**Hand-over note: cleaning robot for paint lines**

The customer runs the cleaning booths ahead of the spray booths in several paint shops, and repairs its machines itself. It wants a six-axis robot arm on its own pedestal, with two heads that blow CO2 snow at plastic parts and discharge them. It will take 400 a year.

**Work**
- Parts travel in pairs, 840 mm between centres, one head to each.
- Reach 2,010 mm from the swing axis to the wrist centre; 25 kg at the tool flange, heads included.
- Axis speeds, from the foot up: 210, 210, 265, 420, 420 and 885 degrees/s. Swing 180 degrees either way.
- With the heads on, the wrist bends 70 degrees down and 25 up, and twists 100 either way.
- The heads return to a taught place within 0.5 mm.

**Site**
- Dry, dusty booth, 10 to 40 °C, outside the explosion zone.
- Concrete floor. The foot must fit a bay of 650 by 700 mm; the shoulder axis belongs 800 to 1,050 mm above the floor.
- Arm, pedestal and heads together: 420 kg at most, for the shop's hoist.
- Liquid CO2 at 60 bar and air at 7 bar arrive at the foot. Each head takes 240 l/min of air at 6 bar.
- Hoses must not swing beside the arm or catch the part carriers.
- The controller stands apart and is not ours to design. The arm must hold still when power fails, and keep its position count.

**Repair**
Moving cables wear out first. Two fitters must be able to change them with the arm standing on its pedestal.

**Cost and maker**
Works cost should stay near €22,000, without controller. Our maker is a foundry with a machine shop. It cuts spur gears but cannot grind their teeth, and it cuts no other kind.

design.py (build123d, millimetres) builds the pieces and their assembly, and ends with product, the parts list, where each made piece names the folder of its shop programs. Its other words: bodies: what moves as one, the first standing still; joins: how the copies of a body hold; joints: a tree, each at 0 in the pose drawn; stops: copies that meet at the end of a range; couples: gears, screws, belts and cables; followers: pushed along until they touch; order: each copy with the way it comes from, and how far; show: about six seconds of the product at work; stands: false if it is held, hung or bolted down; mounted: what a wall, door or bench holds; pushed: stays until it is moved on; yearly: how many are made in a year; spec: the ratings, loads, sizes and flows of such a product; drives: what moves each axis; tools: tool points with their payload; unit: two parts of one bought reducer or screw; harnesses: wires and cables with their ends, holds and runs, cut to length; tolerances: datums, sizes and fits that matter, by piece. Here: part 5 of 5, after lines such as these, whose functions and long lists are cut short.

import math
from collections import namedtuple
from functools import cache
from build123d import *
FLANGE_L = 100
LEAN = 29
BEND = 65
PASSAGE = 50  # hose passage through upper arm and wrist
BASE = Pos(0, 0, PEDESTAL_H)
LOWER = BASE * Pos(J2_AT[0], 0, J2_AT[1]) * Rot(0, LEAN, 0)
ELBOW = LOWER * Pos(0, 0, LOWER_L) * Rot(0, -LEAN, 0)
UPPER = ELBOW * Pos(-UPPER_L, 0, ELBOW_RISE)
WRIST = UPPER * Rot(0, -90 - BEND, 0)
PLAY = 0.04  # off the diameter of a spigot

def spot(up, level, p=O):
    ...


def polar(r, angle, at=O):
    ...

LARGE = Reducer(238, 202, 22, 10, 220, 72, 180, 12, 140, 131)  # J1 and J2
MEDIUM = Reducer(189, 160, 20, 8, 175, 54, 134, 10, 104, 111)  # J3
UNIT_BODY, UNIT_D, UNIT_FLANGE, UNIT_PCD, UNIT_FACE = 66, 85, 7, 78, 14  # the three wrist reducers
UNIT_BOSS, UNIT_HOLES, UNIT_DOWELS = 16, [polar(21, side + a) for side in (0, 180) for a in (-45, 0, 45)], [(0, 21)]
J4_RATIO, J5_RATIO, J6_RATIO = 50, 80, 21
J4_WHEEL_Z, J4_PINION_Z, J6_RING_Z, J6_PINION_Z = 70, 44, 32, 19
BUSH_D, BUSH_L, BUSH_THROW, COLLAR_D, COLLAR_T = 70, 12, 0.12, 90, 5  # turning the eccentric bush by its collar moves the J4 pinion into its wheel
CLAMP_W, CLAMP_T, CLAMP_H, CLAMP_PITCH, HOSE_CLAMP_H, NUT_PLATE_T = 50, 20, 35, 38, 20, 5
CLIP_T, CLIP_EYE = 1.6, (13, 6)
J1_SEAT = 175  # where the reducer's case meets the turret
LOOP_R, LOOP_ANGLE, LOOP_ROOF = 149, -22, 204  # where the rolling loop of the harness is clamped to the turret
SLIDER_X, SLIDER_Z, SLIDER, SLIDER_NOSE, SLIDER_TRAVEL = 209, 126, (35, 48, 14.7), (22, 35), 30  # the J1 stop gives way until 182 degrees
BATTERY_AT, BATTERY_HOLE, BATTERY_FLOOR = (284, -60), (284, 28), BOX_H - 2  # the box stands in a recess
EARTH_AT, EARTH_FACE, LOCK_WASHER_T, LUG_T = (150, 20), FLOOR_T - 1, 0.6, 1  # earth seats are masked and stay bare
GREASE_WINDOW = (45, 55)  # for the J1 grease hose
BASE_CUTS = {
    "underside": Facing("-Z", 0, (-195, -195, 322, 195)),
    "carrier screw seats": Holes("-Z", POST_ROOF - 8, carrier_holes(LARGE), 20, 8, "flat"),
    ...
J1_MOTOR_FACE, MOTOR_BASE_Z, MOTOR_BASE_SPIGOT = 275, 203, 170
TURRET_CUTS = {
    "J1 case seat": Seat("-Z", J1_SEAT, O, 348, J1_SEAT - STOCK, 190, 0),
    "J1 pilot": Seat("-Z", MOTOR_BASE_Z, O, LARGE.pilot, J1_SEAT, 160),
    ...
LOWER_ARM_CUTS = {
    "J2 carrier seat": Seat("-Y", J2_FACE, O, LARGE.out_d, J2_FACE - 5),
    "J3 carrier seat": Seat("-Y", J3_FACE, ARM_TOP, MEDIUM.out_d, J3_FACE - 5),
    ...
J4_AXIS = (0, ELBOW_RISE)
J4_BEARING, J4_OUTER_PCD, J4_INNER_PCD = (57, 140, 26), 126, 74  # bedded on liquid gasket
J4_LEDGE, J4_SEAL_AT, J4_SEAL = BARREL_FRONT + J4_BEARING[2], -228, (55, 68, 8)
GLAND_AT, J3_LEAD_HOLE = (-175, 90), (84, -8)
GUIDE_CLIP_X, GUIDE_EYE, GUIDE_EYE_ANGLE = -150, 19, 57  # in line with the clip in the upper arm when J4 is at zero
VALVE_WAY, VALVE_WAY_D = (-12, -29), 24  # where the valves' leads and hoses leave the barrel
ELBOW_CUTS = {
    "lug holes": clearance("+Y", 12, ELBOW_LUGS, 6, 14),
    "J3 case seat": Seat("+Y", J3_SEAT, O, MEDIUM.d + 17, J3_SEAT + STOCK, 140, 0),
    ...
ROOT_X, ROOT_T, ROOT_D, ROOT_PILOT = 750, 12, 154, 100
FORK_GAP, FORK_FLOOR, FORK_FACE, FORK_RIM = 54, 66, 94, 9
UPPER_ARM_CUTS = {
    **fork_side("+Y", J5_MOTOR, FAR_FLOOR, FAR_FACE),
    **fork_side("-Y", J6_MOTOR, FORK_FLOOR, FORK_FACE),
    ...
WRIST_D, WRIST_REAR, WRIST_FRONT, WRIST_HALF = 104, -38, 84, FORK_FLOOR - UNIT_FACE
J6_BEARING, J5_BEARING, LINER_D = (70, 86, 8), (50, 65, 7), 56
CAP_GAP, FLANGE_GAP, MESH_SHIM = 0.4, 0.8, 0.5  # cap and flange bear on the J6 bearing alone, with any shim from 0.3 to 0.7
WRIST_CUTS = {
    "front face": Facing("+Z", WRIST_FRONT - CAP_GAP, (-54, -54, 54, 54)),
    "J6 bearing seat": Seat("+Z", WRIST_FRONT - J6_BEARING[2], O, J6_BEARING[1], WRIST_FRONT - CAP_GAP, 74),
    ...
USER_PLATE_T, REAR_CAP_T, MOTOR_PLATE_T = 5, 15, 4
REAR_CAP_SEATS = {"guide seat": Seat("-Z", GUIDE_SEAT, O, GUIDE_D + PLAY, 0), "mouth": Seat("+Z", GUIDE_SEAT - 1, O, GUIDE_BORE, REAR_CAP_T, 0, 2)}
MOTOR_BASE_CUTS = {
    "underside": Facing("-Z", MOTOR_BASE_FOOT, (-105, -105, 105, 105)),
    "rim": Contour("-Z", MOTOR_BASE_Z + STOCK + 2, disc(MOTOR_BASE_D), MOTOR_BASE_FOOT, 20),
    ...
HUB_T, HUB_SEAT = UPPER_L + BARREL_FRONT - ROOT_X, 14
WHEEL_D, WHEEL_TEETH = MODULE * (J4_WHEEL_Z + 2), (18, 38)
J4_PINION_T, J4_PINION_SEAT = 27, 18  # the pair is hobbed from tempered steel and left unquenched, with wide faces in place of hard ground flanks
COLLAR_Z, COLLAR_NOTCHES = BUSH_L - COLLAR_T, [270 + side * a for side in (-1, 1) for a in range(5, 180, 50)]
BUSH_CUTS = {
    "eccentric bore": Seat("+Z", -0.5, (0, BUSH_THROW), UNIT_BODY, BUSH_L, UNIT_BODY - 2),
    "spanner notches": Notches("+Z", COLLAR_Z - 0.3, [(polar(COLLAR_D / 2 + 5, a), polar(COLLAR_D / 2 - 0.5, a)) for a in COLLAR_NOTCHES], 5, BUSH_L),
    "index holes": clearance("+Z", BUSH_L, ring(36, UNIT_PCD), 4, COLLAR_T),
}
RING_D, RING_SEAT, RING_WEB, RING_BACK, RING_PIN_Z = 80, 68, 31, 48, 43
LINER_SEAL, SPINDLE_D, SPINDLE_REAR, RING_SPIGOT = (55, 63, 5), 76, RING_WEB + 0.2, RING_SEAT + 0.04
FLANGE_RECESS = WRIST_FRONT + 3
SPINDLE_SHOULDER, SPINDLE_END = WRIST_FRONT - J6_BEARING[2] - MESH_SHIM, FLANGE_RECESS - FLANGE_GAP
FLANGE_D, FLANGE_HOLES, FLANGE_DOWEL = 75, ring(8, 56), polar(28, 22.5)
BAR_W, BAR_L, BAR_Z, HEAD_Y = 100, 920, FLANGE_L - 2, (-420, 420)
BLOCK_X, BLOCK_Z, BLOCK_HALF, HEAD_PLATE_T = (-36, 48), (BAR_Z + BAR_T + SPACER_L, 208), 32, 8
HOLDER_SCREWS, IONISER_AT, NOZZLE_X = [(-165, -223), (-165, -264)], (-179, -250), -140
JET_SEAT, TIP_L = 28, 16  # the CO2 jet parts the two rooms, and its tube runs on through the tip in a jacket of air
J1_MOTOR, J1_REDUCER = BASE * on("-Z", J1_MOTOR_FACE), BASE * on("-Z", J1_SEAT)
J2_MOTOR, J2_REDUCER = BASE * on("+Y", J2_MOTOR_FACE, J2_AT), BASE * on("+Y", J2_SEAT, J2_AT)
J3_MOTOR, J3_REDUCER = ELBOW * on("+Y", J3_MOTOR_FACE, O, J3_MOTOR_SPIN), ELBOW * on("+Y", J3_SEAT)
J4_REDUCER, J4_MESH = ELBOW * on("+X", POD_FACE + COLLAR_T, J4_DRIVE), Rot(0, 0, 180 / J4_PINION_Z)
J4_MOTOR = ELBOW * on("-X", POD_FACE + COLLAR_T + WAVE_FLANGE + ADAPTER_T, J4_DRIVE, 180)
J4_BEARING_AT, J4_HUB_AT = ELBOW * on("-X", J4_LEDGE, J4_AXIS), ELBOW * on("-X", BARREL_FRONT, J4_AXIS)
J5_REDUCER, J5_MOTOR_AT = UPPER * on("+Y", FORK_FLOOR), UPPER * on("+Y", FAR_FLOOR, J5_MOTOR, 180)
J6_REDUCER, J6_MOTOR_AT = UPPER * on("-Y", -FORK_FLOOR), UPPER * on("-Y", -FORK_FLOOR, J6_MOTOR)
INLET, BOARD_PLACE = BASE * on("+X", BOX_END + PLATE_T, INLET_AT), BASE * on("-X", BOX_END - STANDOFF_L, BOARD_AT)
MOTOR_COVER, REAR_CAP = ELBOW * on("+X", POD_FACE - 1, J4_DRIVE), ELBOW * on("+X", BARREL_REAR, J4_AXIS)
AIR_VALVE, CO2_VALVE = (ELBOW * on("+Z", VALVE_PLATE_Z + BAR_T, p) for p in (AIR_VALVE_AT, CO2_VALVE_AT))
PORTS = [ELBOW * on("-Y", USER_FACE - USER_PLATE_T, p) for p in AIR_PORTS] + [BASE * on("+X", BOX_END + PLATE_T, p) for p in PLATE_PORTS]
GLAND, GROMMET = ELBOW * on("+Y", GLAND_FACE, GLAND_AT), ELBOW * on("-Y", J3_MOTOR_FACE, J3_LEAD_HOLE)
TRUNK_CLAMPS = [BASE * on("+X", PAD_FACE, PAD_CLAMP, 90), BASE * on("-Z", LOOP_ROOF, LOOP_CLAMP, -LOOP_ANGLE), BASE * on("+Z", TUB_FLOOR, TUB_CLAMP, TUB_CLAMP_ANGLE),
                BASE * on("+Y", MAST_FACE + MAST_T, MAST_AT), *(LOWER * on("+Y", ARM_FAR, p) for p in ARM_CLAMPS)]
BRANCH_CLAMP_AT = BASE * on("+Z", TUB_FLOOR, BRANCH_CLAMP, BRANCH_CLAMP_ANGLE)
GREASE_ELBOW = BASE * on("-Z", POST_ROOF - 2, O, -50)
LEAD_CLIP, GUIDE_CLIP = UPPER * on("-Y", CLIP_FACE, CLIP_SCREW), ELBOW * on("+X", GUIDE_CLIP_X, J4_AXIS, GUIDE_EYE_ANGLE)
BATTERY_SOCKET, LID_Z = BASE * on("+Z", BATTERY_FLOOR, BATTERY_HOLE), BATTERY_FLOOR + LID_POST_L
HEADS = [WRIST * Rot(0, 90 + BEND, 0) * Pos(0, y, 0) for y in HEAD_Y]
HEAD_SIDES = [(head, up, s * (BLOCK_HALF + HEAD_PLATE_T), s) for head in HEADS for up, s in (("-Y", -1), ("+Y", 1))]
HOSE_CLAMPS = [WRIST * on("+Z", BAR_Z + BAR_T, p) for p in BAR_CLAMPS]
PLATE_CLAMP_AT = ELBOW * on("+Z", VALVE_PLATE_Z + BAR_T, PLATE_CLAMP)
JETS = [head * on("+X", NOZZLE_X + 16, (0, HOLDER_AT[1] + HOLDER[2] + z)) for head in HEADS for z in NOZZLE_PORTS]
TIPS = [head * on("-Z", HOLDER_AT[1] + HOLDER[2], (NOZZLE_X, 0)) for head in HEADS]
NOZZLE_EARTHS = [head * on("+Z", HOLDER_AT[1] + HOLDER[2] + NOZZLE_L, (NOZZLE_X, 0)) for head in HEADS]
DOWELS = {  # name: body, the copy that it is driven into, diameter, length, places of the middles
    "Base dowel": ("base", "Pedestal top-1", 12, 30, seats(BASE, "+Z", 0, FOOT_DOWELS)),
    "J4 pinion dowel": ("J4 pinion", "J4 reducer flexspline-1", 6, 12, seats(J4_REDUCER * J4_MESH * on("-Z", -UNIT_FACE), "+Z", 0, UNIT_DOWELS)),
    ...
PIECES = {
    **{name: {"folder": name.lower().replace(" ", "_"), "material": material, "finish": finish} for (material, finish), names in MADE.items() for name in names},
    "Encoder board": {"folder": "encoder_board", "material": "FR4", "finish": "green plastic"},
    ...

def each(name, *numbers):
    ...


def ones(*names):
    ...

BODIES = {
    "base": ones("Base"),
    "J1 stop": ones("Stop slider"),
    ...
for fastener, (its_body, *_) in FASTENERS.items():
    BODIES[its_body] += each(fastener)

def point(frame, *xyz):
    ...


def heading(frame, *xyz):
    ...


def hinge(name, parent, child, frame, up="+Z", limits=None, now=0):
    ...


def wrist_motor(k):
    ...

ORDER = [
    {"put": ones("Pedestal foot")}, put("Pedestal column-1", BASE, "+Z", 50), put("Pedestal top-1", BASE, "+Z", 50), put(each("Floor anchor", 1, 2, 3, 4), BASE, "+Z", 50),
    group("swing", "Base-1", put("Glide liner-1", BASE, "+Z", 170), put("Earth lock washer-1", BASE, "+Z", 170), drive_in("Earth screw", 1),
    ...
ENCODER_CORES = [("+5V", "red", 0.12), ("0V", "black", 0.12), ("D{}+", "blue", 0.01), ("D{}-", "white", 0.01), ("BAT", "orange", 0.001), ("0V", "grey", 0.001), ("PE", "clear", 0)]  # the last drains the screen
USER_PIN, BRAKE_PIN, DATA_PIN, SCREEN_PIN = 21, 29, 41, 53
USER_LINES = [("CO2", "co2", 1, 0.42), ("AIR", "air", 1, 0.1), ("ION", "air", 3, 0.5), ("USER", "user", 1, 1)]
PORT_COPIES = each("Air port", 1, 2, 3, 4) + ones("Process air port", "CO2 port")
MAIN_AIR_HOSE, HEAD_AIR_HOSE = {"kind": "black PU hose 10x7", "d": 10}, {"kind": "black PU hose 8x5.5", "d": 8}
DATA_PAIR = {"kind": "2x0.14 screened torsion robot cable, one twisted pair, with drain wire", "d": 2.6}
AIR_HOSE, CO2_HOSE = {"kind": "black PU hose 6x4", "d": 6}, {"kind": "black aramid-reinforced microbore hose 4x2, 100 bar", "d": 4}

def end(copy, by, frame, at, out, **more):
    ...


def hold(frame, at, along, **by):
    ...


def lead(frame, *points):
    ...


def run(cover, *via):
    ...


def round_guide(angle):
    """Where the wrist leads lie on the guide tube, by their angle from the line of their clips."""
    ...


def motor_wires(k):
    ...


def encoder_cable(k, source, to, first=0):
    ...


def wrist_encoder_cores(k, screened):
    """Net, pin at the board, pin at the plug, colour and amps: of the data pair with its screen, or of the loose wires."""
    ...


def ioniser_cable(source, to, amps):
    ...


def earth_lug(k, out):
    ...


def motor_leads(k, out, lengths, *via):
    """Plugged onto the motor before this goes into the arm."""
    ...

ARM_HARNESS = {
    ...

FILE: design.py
    "holds": {
        **{f"c{k}": hold(at, (0, 0, CLAMP_H / 2), (0, 1, 0), by=f"Cable clamp-{k}" if k < 4 else f"Arm clamp-{k - 3}") for k, at in enumerate(TRUNK_CLAMPS, 1)},
        "box": hold(BASE, (168, 22, 56), (-0.75, -0.66, -0.1)),
        "branch": hold(BRANCH_CLAMP_AT, (0, 0, CLAMP_H / 2), (0, 1, 0), by="Branch clamp-1"), "tub": hold(BASE, (-12, -86, 268), (-0.6, 0, 0.8)),
        "gland": hold(GLAND, (0, 0, 12), (0, 0, 1), by="Cable gland-1", after="Cable gland-2"), "neck": hold(ELBOW, (GLAND_AT[0], 14, GLAND_AT[1]), (0, -1, 0)),
        "head": hold(GROMMET, (0, 0, -5), (0, 0, 1), by="Grommet-1"), "valves": hold(REAR_CAP, (*VALVE_WAY, REAR_CAP_T - 2), (0, 0, 1)),
        "guide": hold(GUIDE_CLIP, (GUIDE_EYE, 0, 0), (0, 0, -1), by="Guide clip-1", after="@hose guide"),
        "beam": hold(LEAD_CLIP, (0, *CLIP_EYE), (-1, 0, 0), by="Lead clip-1", after="Lead clip-1"),
    },
    "runs": [
        ["inlet", 175, "box"], ["earth", 70, "earths", 145, "box"], *([name, 140, "box"] for name in ("board in", "board turret", "board arm")), *([f"port{k}", 195, "box"] for k in (3, 4, 5, 6)),
        ["box", 64, "c1"],  # in the J1 loop, wires, cables and hoses lie loose and greased, so that each bends by itself
        ["c1", 930, *lead(BASE, *((*polar(LOOP_R, a), z) for a, z in ((-45, 39), (-100, 37), (-150, 37), (-172, 59), (-180, 112), (-172, 164), (-150, 186), (-100, 186), (-45, 186)))), "c2"],
        ["c2", 160, *lead(BASE, (*polar(LOOP_R, 5), 213)), "c3"],
        run("sleeve", "c3", 220, *lead(BASE, (160, 42, 250), (176, -10, 252), (150, -48, 242)), "branch", 135, *lead(BASE, (55, -80, 238)), "tub"),
        run("sleeve", "tub", 190, *lead(BASE, (-20, -115, 310), (12, -128, 350)), "m1"), ["tub", 185, *lead(BASE, (-52, -112, 360)), "e1"], run("sleeve", "tub", 210, "m2"), ["tub", 230, *lead(BASE, (-55, -135, 370)), "e2"],
        run("sleeve", "c3", 285, *lead(BASE, (92, 145, 243), (70, 205, 245), (25, 232, 258)), "c4"),
        run("spiral", "c4", 535, *lead(BASE, (-20, 235, 420), (-95, 265, 500)), *lead(LOWER, (0, 225, 80)), "c5"),
        run("sleeve", "c5", 475, *lead(LOWER, (0, 173, 230), (0, 146, 300), (0, 146, 475), (0, 173, 545)), "c6"),
        run("spiral", "c6", 592, *lead(LOWER, (0, 235, 700)), *lead(ELBOW, (-60, 275, 40), (-160, 200, 90)), "gland"),
        ["gland", 36, "neck"], ["neck", 110, "user"], ["neck", 80, "port1"], ["neck", 120, "port2"],
        run("sleeve", "neck", 410, *lead(ELBOW, (-115, 0, 40), (-75, -4, -25), (-20, -2, -78), (55, 4, -57), (80, -8, -16)), "head"),
        run("sleeve", "head", 54, "m3"), ["head", 145, "e3"],
        ["neck", 150, *lead(ELBOW, (-150, -5, 135), (-142, 20, 164)), "m4"], ["neck", 165, *lead(ELBOW, (-142, -5, 132), (-132, 20, 164)), "e4"],
        run("sleeve", "neck", 162, *lead(ELBOW, (-172, -16, 125), (-150, -12, 166)), "valves"),
        run("sleeve", "valves", 100, "air"), ["valves", 123, *lead(ELBOW, (-35, -29, 170)), "air in"], run("sleeve", "valves", 60, "co2"), ["valves", 85, "co2 in"],  # the air hose lies over the tool's bundle
        run("sleeve", "neck", 226, *lead(ELBOW, (-172, -18, 128), (-150, -42, 165), (-127, -38, 200), (-124, -12, 219)), "guide"),
        run("sleeve", "guide", 360, *lead(ELBOW, *((x, *round_guide(a)) for x, a in ((-235, 70), (-325, 0), (-415, -70)))), "beam"),
        *(run("sleeve", "beam", length, plug) for plug, length in (("m5", 60), ("m6", 75), ("e5", 70), ("e6", 80))),
    ],
    "wires": [
        *(wire for k in range(1, 7) for wire in motor_wires(k)),
        *([net, f"board arm.{source}", f"e{k}.{pin}", f"AWG26 flex PTFE {colour}", amps] for k in (5, 6) for net, source, pin, colour, amps in wrist_encoder_cores(k, False)),
        ["PE", "inlet.PE", "earths.1", "AWG10 flex PTFE green-yellow"], ["PE", "earths.1", "earth.1", "AWG10 flex PTFE green-yellow"], ["PE", "earths.1", "board in.16", "AWG22 green-yellow"],
        ["PE", "earths.1", "air.5", "AWG22 flex PTFE green-yellow"],
        ["+5V_IN", "inlet.10", "board in.1", "AWG22 red", 0.72], ["0V", "inlet.11", "board in.2", "AWG22 black", 0.72],
        *([net + pole, f"inlet.{USER_PIN + 2 * k + n}", f"{to}.{pin + n}", f"AWG24 flex PTFE {colour}", amps] for k, (net, to, pin, amps) in enumerate(USER_LINES) for n, (pole, colour) in enumerate((("+", "brown"), ("-", "grey")))),
    ],
    "cables": [
        {"kind": "12x0.14 screened cable, twisted pairs, with drain wire", "d": 6.5, "from": "inlet", "to": "board in",
         "cores": [*([net.format(k), str(DATA_PIN + 2 * k - 2 + n), str(1 + 2 * k + n), colour, amps] for k in range(1, 7) for n, (net, colour, amps) in enumerate(ENCODER_CORES[2:4])), ["PE", str(SCREEN_PIN), "15", "clear", 0]]},
        *(encoder_cable(k, socket, f"e{k}", n * len(ENCODER_CORES)) for socket, axes in (("board turret", (1, 2)), ("board arm", (3, 4))) for n, k in enumerate(axes)),
        *({**DATA_PAIR, "from": "board arm", "to": f"e{k}", "cores": wrist_encoder_cores(k, True)} for k in (5, 6)),
        {**AIR_HOSE, "from": "port3", "to": "port1"}, {**AIR_HOSE, "from": "port4", "to": "port2"}, {**MAIN_AIR_HOSE, "from": "port5", "to": "air in"}, {**CO2_HOSE, "from": "port6", "to": "co2 in"},
    ],
}
MOTOR_LEADS = [*motor_leads(5, "-X", (165, 170), (315, 40, -3)), *motor_leads(6, "+X", (78, 85))]
EARTH_STRAP = {
    "name": "Earth strap", "after": "Earth screw-1",
    "ends": {"base": earth_lug(1, "+X"), "plate": earth_lug(3, "+X")},
    "runs": [["base", 230, *lead(BASE, (215, -10, 22), (250, -70, 22)), "plate"]],
    "wires": [["PE", "plate.1", "base.1", "6 mm2 flex green-yellow"]],
}
BATTERY_LEAD = {  # the socket's second header takes the new pack before the old one is unplugged
    "name": "Battery", "after": "Backup battery-1",
    "ends": {"pack": end("Backup battery-1", "lead", BASE, (BATTERY_AT[0], BATTERY_AT[1] + 29, BATTERY_FLOOR + 20), "+Y"), "socket": end("Battery socket-1", "JST XH 2", BATTERY_SOCKET, (0, -4, 12), "+Z")},
    "runs": [["pack", 75, *lead(BATTERY_SOCKET, (0, -25, 42)), "socket"]],
    "wires": [["CELL_A", "pack.1", "socket.1", "AWG24 red", 0.01], ["0V", "pack.2", "socket.2", "AWG24 black", 0.01]],
}
SOCKET_LEADS = {
    "name": "Battery socket", "after": "Battery socket-1",
    "ends": {"socket": end("Battery socket-1", "lead", BATTERY_SOCKET, (0, 0, -9), "-Z"), **{cell: {"board": "Encoder board-1", "ref": ref, "keyed": "either way round works"} for cell, ref in (("A", "J3"), ("B", "J4"))}},
    "runs": [["socket", length, *lead(BASE, (266, y, 102), (252, y, z)), cell] for cell, length, y, z in (("A", 125, 22, 70), ("B", 110, 32, 82))],
    "wires": [[net, f"socket.{2 * k + pin}", f"{cell}.{pin}", f"AWG24 {colour}", 0.01] for k, cell in enumerate("AB") for pin, net, colour in ((1, f"CELL_{cell}", "red"), (2, "0V", "black"))],
}
GREASE_HOSE = {  # fills the J1 reducer from below
    "name": "J1 grease", "after": "Grease elbow-1",
    "ends": {"elbow": end("Grease elbow-1", "fitting", GREASE_ELBOW, (20, 0, 15), "+X"), "nipple": end("Grease nipple-1", "fitting", PORTS[6], (0, 0, -7), "-Z")},
    "runs": [["elbow", 370, *lead(BASE, (80, *GREASE_WINDOW), (160, 70, 36), (220, 80, 22), (265, 22, 24)), "nipple"]],
    "cables": [{"kind": "PA12 hose 6x4", "d": 6, "from": "elbow", "to": "nipple"}],
}
FLOOR = Location()
SUPPLY_CABLE = {  # its cores go pin for pin to the cabinet and are not listed
    "name": "Supply",
    "ends": {"hood": end("Inlet housing-1", "heavy-duty 54", INLET, (0, -12, 134), "+Z", drawn="Inlet hood-1", amps=40), "cabinet": {"by": "open", "at": [280, -215, 32], "out": [-0.25, 1, 0.1]}},
    "runs": [["hood", 790, *lead(FLOOR, (505, -32, 435), (530, 0, 317), (500, 30, 235), (313, 25, 105), (250, -110, 34)), "cabinet"]],
    "cables": [{"kind": "black robot supply cable, motors, brakes and encoders", "d": 22, "from": "hood", "to": "cabinet", "amps": 21}],
}
SUPPLY_HOSES = {
    "name": "Air and CO2 supply",
    "ends": {**{f"port{k}": end(PORT_COPIES[k - 1], "fitting", PORTS[k - 1], (0, 0, 14), "+Z") for k in (5, 6)}, "duct": {"by": "open", "at": [57, -305, 72], "out": [1, 0, 0]}},
    "holds": {"mouth": hold(FLOOR, (205, 262, 350), (-0.5, 0, -0.9))},
    "runs": [*([f"port{k}", 215 + 24 * k, *lead(BASE, (360, 175, 24 * k - 50), (290, 235, 30)), "mouth"] for k in (5, 6)),
             run("conduit 36", "mouth", 930, *lead(FLOOR, (175, 262, 220), (215, 225, 100), (290, 96, 46), (311, -31, 46), (259, -182, 74), (170, -265, 74)), "duct")],
    "cables": [{**MAIN_AIR_HOSE, "from": "duct", "to": "port5"}, {**CO2_HOSE, "from": "duct", "to": "port6"}],
}
TOOL_HARNESS = {
    "name": "Tool",
    "ends": {
        **{f"air{k}": end("Air valve-1", "fitting", AIR_VALVE, (x, 0, 114), "+Z", fitted_in_place=True) for k, x in ((1, -8), (2, 8))},
        **{f"co2{k}": end("CO2 valve-1", "fitting", CO2_VALVE, (x, 0, 98), "+Z", fitted_in_place=True) for k, x in ((1, -7), (2, 7))},
        **{f"feed{k}": end("Air valve-1", "M8 3", AIR_VALVE, (x, 15, 45), "+Z", fitted_in_place=True) for k, x in ((1, -17), (2, 17))},
        **{f"jet{k}": end(f"{'Hose fitting' if k % 2 else 'CO2 fitting'}-{(k + 1) // 2}", "fitting", at, (0, 0, 20), "+Z") for k, at in enumerate(JETS, 1)},
        **{f"ion{k}": end(f"Ioniser-{k}", "M8 3", head, (IONISER_AT[0] - 38, y + 2 * s, IONISER_AT[1] + 80), "+Z") for k, (head, _, y, s) in enumerate(HEAD_SIDES, 1) if k % 2},
    },
    "holds": {
        "top": hold(ELBOW, (-48, -22, 250), (-0.3, 0, -1)), "wrist": hold(WRIST, (0, 0, BAR_Z - 25), (0, 0, 1)),
        "plate": hold(PLATE_CLAMP_AT, (0, 0, CLAMP_H / 2), (0, 1, 0), by="Tool clamp-1"),
        **{f"bar{k}": hold(at, (0, 0, HOSE_CLAMP_H / 2), (0, 1, 0), by=f"Hose clamp-{k}") for k, at in enumerate(HOSE_CLAMPS, 1)},
    },
    "runs": [
        *([name + k, length, *lead(ELBOW, (x, -30, z)), "top"] for k in "12" for name, length, x, z in (("air", 160, 0, 300), ("co2", 118, -18, 278), ("feed", 178, 6, 288))),
        run("sleeve", "top", 165, *lead(ELBOW, (-56, -62, 215), (-40, -78, 165)), "plate"),
        run("sleeve", "plate", 1330, *lead(ELBOW, (-38, -6, 170), (-66, 0, 198), (-110, 0, 200), (-260, 0, 200), (-460, 0, 198)),
            *lead(UPPER, (420, 0, -20), (335, 0, -72), (240, 0, -66), (150, 0, -10), (105, 0, 50), (50, 0, 72)), *lead(WRIST, (0, 0, -35), (0, 0, 40)), "wrist"),
        *(run("sleeve", "wrist", 98, f"bar{k}", 268, f"bar{k + 1}") for k in (1, 3)),
        *([f"bar{2 * k}", 235 + 45 * n, *lead(head, (-30 + 22 * n, -0.1 * y, -205 - 12 * n)), f"jet{2 * k - n}"] for k, (head, y) in enumerate(zip(HEADS, HEAD_Y), 1) for n in (0, 1)),
        *([f"bar{2 * k}", 290, *lead(head, (-125, -0.1 * y, -100), (-185, -30, -80)), f"ion{2 * k - 1}"] for k, (head, y) in enumerate(zip(HEADS, HEAD_Y), 1)),
    ],
    "cables": [cable for k in (1, 2) for cable in ({**HEAD_AIR_HOSE, "from": f"air{k}", "to": f"jet{2 * k - 1}"}, {**CO2_HOSE, "from": f"co2{k}", "to": f"jet{2 * k}"},
                                                   ioniser_cable(f"feed{k}", f"ion{2 * k - 1}", 0.25))],
}
IONISER_LINKS = [{
    "name": f"Ioniser link {k}",
    "ends": {name: end(f"Ioniser-{2 * k - (s < 0)}", "M8 3", head, (IONISER_AT[0] - 22, s * (BLOCK_HALF + HEAD_PLATE_T + 2), IONISER_AT[1] + 80), "+Z") for name, s in (("a", -1), ("b", 1))},
    "runs": [["a", 135, *lead(head, (IONISER_AT[0] - 22, 0, IONISER_AT[1] + 155)), "b"]],
    "cables": [ioniser_cable("a", "b", 0.13)],
} for k, head in enumerate(HEADS, 1)]
NOZZLE_EARTH_LEADS = [{
    "name": f"Nozzle earth {k}",
    "ends": {"ioniser": end(f"Ioniser-{2 * k}", "lead", head, (IONISER_AT[0] - 38, BLOCK_HALF + HEAD_PLATE_T - 6, IONISER_AT[1] + 80), "+Z"),
             "nozzle": end(f"Nozzle earth screw-{k}", "ring M5", at, (0, 0, LOCK_WASHER_T), "-X", row=heading(at, 0, 0, 1))},
    "runs": [["ioniser", 120, *lead(head, (-208, 18, -152), (-192, 4, -185)), "nozzle"]],
    "wires": [["PE", "ioniser.1", "nozzle.1", "0.75 mm2 flex green-yellow"]],
} for k, (head, at) in enumerate(zip(HEADS, NOZZLE_EARTHS), 1)]
HARNESSES = [ARM_HARNESS, *MOTOR_LEADS, EARTH_STRAP, BATTERY_LEAD, SOCKET_LEADS, GREASE_HOSE, SUPPLY_CABLE, SUPPLY_HOSES, TOOL_HARNESS, *IONISER_LINKS, *NOZZLE_EARTH_LEADS]


def fit(d, z, size, ra=1.6):
    return {"at": [0, 0, z], "d": d, "size": size, "ra": ra}


def shoulder(d, z):
    return {"at": [d / 2, 0, z], "place": 0.05}


def middle(seat):
    return list(spot(seat.up, (seat.level + seat.top) / 2, seat.at))


def close_seat(seat, **position):
    return {"at": middle(seat), "d": seat.d, "size": "H7", "ra": 1.6, **position}


def close_seats(cuts, *names, more=(), **datums):
    """The seats that locate a drive or bearing. Those too large for the boring head are gauged, and held by the cutter's offset."""
    return {"general": "ISO 2768-mK", **datums, "features": [*(close_seat(cuts[name]) for name in names), *more]}


product = {
    "name": "Six-axis industrial robot arm with twin snow-cleaning heads",
    "yearly": 400,
    "pieces": PIECES,
    "bodies": BODIES,
    "mounted": ["Pedestal foot-1", *each("Floor anchor", 1, 2, 3, 4)],
    "stands": False,
    "joins": [
        ["Pedestal column-1", "Pedestal foot-1", "weld"], ["Pedestal top-1", "Pedestal column-1", "weld"],  # MAG fillets
        ["Large core cap-1", "Lower arm-1", "snap"], ["Small core cap-1", "Lower arm-1", "snap"], ["Grommet-1", "Elbow housing-1", "press"],
        ["J4 seal-1", "Elbow housing-1", "press"], ["J6 seal-1", "Bearing cap-1", "press"], ["Wrist liner-1", "Wrist body-1", "press"],
        ["Zero pin-1", "J4 hub-1", "press"], ["Tool dowel-1", "Tool flange-1", "press"],  # m6 in H7: a light drive fit, with retaining compound
        ["J5 bearing inner ring-1", "J6 reducer output-1", "press"], ["Guide clip-1", "Guide tube-1", "press"],
        ["J6 ring gear-1", "J6 spindle-1", "press"], ["Liner seal-1", "J6 spindle-1", "press"],
        *([copy, "Upper arm-1", "press"] for copy in ("Lead grommet-1", "Lead grommet-2", "Outlet sleeve-1")),
        *([copy, host, "press"] for name, (_, host, *_) in DOWELS.items() for copy in each(name)),
        ["Guide tube-1", "Rear cap-1", "glue"],  # retaining compound, against the seat's shoulder
        *([copy, "Base-1", "glue"] for copy in ("Glide liner-1", "Stop pad-1", "Stop pad-2")),
        *([f"Zero mark-{k}", host, "glue"] for k, host in enumerate(ones("Stop cover", "Turret", "Lower arm", "Lower arm"), 1)),
        ["Hub zero mark-1", "J4 hub-1", "glue"], ["Barrel zero mark-1", "Elbow housing-1", "glue"],
    ],
    # The ranges are those of the bare robot. The controller narrows them near floor and pedestal. With this tool on, its soft limits are
    # J5 -80 to +30 (the crossbar then clears arm and hoses) and J6 +-120 (with J4's 200, the hoses twist 240 degrees a metre at most).
    # J1, J2 and J3 meet a buffer just past each end; the controller alone limits the wrist axes. It brakes each axis ahead of its limit.
    # The buffers take a run-on at teaching speed; they are crash parts, and after a harder blow they are replaced and the castings inspected.
    "joints": [
        hinge("J1", "base", "turret", BASE * Pos(0, 0, J1_SEAT), "+Z", (-180, 180)),
        hinge("J2", "turret", "lower arm", J2_REDUCER, "+Z", (-155, 105), LEAN),
        hinge("J3", "lower arm", "elbow", J3_REDUCER, "+Z", (-86, 160), -LEAN),
        hinge("J4", "elbow", "upper arm", J4_BEARING_AT, "+Z", (-200, 200)),
        hinge("J5", "upper arm", "wrist", UPPER, "+Y", (-150, 150), -BEND),
        hinge("J6", "wrist", "flange", WRIST * Pos(0, 0, WRIST_FRONT), "+Z", (-455, 455)),
        hinge("J1 rotor", "turret", "J1 rotor", J1_MOTOR), hinge("J2 rotor", "turret", "J2 rotor", J2_MOTOR), hinge("J3 rotor", "elbow", "J3 rotor", J3_MOTOR),
        hinge("J4 pinion", "elbow", "J4 pinion", J4_REDUCER, "-Z"), hinge("J4 rotor", "elbow", "J4 rotor", J4_MOTOR),
        hinge("J5 input", "upper arm", "J5 input", J5_REDUCER), hinge("J5 rotor", "upper arm", "J5 rotor", J5_MOTOR_AT),
        hinge("J6 pinion", "wrist", "J6 pinion", J6_REDUCER, "-Z"), hinge("J6 input", "upper arm", "J6 input", J6_REDUCER, "-Z"), hinge("J6 rotor", "upper arm", "J6 rotor", J6_MOTOR_AT, "-Z"),
        {"name": "J1 stop", "type": "slide", "on": "base", "moves": "J1 stop", "at": point(BASE, SLIDER_X, 0, SLIDER_Z), "axis": [0, 1, 0], "range": [-SLIDER_TRAVEL, SLIDER_TRAVEL]},
    ],
    "followers": [{"joint": "J1 stop", "between": ones("Stop slider", "Turret"), "pushed": True}],
    "stops": [{"joint": "J1 stop", "at": s * SLIDER_TRAVEL, "between": ["Stop slider-1", f"Stop pad-{k}"]} for k, s in ((1, -1), (2, 1))],
    "couples": [
        *({"follows": f"{axis} rotor", "drive": axis, "ratio": unit.ratio, "between": ones(f"{axis} input gear", f"{axis} reducer carrier"), "unit": True} for axis, unit in (("J1", LARGE), ("J2", LARGE), ("J3", MEDIUM))),
        {"follows": "J4 pinion", "drive": "J4", "ratio": -J4_WHEEL_Z / J4_PINION_Z, "between": ones("J4 pinion", "J4 wheel")},
        {"follows": "J4 rotor", "drive": "J4 pinion", "ratio": -J4_RATIO, "between": ones("J4 wave generator", "J4 reducer flexspline"), "unit": True},
        {"follows": "J5 input", "drive": "J5", "ratio": -J5_RATIO, "between": ones("J5 wave generator", "J5 reducer flexspline"), "unit": True},
        {"follows": "J5 rotor", "drive": "J5 input", "between": each("Pulley", 2, 1), "belt": "J5 belt-1"},
        {"follows": "J6 pinion", "drive": "J6", "ratio": J6_RING_Z / J6_PINION_Z, "between": ones("J6 pinion", "J6 ring gear")},
        # The pinion also turns with J5, so the J6 motor adds 21 times that angle; this share is left out of the next couple
        {"follows": "J6 input", "drive": "J6 pinion", "ratio": -J6_RATIO, "between": ones("J6 reducer input", "J6 reducer output"), "unit": True},
        {"follows": "J6 rotor", "drive": "J6 input", "between": each("Pulley", 4, 3), "belt": "J6 belt-1"},
    ],
    "drives": [
        {"joint": "J1", "by": ones("J1 motor stator", "J1 motor rotor"), "rated": 750, "peak": 1050, "speed": 210, "brake": True},  # capped in the controller, to spare the castings; the motor could give 2100
        {"joint": "J2", "by": ones("J2 motor stator", "J2 motor rotor"), "rated": 1460, "peak": 3800, "speed": 210, "brake": True},
        {"joint": "J3", "by": ones("J3 motor stator", "J3 motor rotor"), "rated": 635, "peak": 1750, "speed": 265, "brake": True},
        {"joint": "J4", "by": wrist_motor(1)[:2], "rated": 60, "peak": 155, "speed": 420, "brake": True},
        {"joint": "J5", "by": wrist_motor(2)[:2], "rated": 60, "peak": 135, "speed": 420, "brake": True},
        {"joint": "J6", "by": wrist_motor(3)[:2], "rated": 34, "peak": 80, "speed": 885, "brake": True, "with": "J5"},
    ],
    "tools": [{"on": "Tool flange-1", "at": point(WRIST, 0, 0, FLANGE_L), "payload_kg": 25}],
    "harnesses": HARNESSES,
    "order": ORDER,
    "show": [
        {"move": {"J1": -35, "J2": -40, "J3": 20, "J4": 0, "J5": 20, "J6": -30}, "seconds": 1.3},
        {"move": {"J1": 35, "J2": -48, "J3": 30, "J4": 20, "J5": 18, "J6": 30}, "seconds": 1.6},
        {"move": {"J1": 20, "J2": -35, "J3": 20, "J4": -25, "J5": -5, "J6": 110}, "seconds": 1.2},
        {"move": {"J1": -150, "J2": -15, "J3": 25, "J4": 0, "J5": -10, "J6": 0}, "seconds": 1.8},
        {"move": {"J1": 0, "J2": 0, "J3": 0, "J4": 0, "J5": 0, "J6": 0}, "seconds": 1.5},
    ],
    "tolerances": {
        "Base": close_seats(BASE_CUTS, "carrier seat"),
        "Turret": close_seats(TURRET_CUTS, "J1 pilot", "motor base bore", "J2 pilot", "J2 motor pilot"),
        "Motor base": close_seats(MOTOR_BASE_CUTS, "motor pilot", more=[fit(MOTOR_BASE_SPIGOT - PLAY, MOTOR_BASE_Z + 8, "h8")]),
        "Lower arm": close_seats(LOWER_ARM_CUTS, "J2 carrier seat", "J3 carrier seat"),
        "Elbow housing": close_seats(ELBOW_CUTS, "J3 pilot", "J3 motor pilot", "J4 bearing seat", more=[close_seat(ELBOW_CUTS["J4 drive bore"], position=0.1)],
                                     datums=[[J4_LEDGE, *polar(J4_OUTER_PCD / 2, 90, J4_AXIS)], middle(ELBOW_CUTS["J4 bearing seat"])]),
        "Upper arm": close_seats(UPPER_ARM_CUTS, "root pilot", "far reducer bore", more=[close_seat(UPPER_ARM_CUTS["near reducer bore"], position=0.08)],  # the J6 reducer settles on the J5 bearing before it is tightened
                                 datums=[list(spot("+Y", FORK_FLOOR, polar(UNIT_PCD / 2, 15))), middle(UPPER_ARM_CUTS["far reducer bore"])]),
        "Wrist body": close_seats(WRIST_CUTS, "J6 bearing seat", "liner bore", more=[close_seat(WRIST_CUTS["J5 bearing seat"], position=0.02), shoulder(J6_BEARING[1] - 2, WRIST_FRONT - J6_BEARING[2]), shoulder(WRIST_D - 8, WRIST_FRONT - CAP_GAP)],
                                  datums=[[0, WRIST_HALF, -30], [0, WRIST_HALF - 3, 0]]),
        "J4 hub": close_seats({}, more=[fit(J4_BEARING[0] - PLAY, -3, "js6"), fit(ROOT_PILOT - PLAY, HUB_T + 1, "js7")]),
        "J4 wheel": close_seats({}, more=[fit(J4_BEARING[0] - PLAY, -3, "js6"), fit(J4_SEAL[0], WHEEL_TEETH[1] + 8, "h8", 0.4)]),
        "J4 eccentric bush": close_seats(BUSH_CUTS, "eccentric bore", more=[fit(BUSH_D - PLAY, COLLAR_Z / 2, "js7")]),
        "J6 spindle": close_seats({}, more=[fit(J6_BEARING[0], WRIST_FRONT - 4, "js5", 0.4), fit(RING_SPIGOT, RING_WEB + 5, "js5", 0.8), fit(LINER_SEAL[1], SPINDLE_REAR + 3, "H8"),
                                            shoulder(SPINDLE_D - 3, SPINDLE_SHOULDER), shoulder(PASSAGE + 4, SPINDLE_END)]),
        "Tool flange": close_seats({}, more=[shoulder(FLANGE_D - 3, WRIST_FRONT), shoulder(PASSAGE + 2, FLANGE_RECESS)]),
        "J4 pinion": close_seats({}, more=[fit(UNIT_BOSS, J4_PINION_T / 2, "H7")]),
        "Rear cap": close_seats(REAR_CAP_SEATS, "guide seat"),
        "Wrist liner": close_seats({}, more=[fit(LINER_D + 0.09, WRIST_REAR + 6, "h7"), fit(LINER_SEAL[0], SPINDLE_REAR, "h9", 0.8)]),
        "together": [["Base", "Pedestal top"]],
    },
    "spec": {
        "grams": 355000,
        "watts": 2000,
        "flows": [{"of": "CO2", "bar": 60, "in": point(JETS[1], 0, 0, 18), "out": point(TIPS[0], 0, 0, TIP_L), "bore": 0.3},
                  {"of": "air", "bar": 6, "in": point(JETS[0], 0, 0, 18), "out": point(TIPS[0], 1.03, 0, TIP_L - 1), "bore": 0.4}],  # the ring gap round the snow tube
    },
}
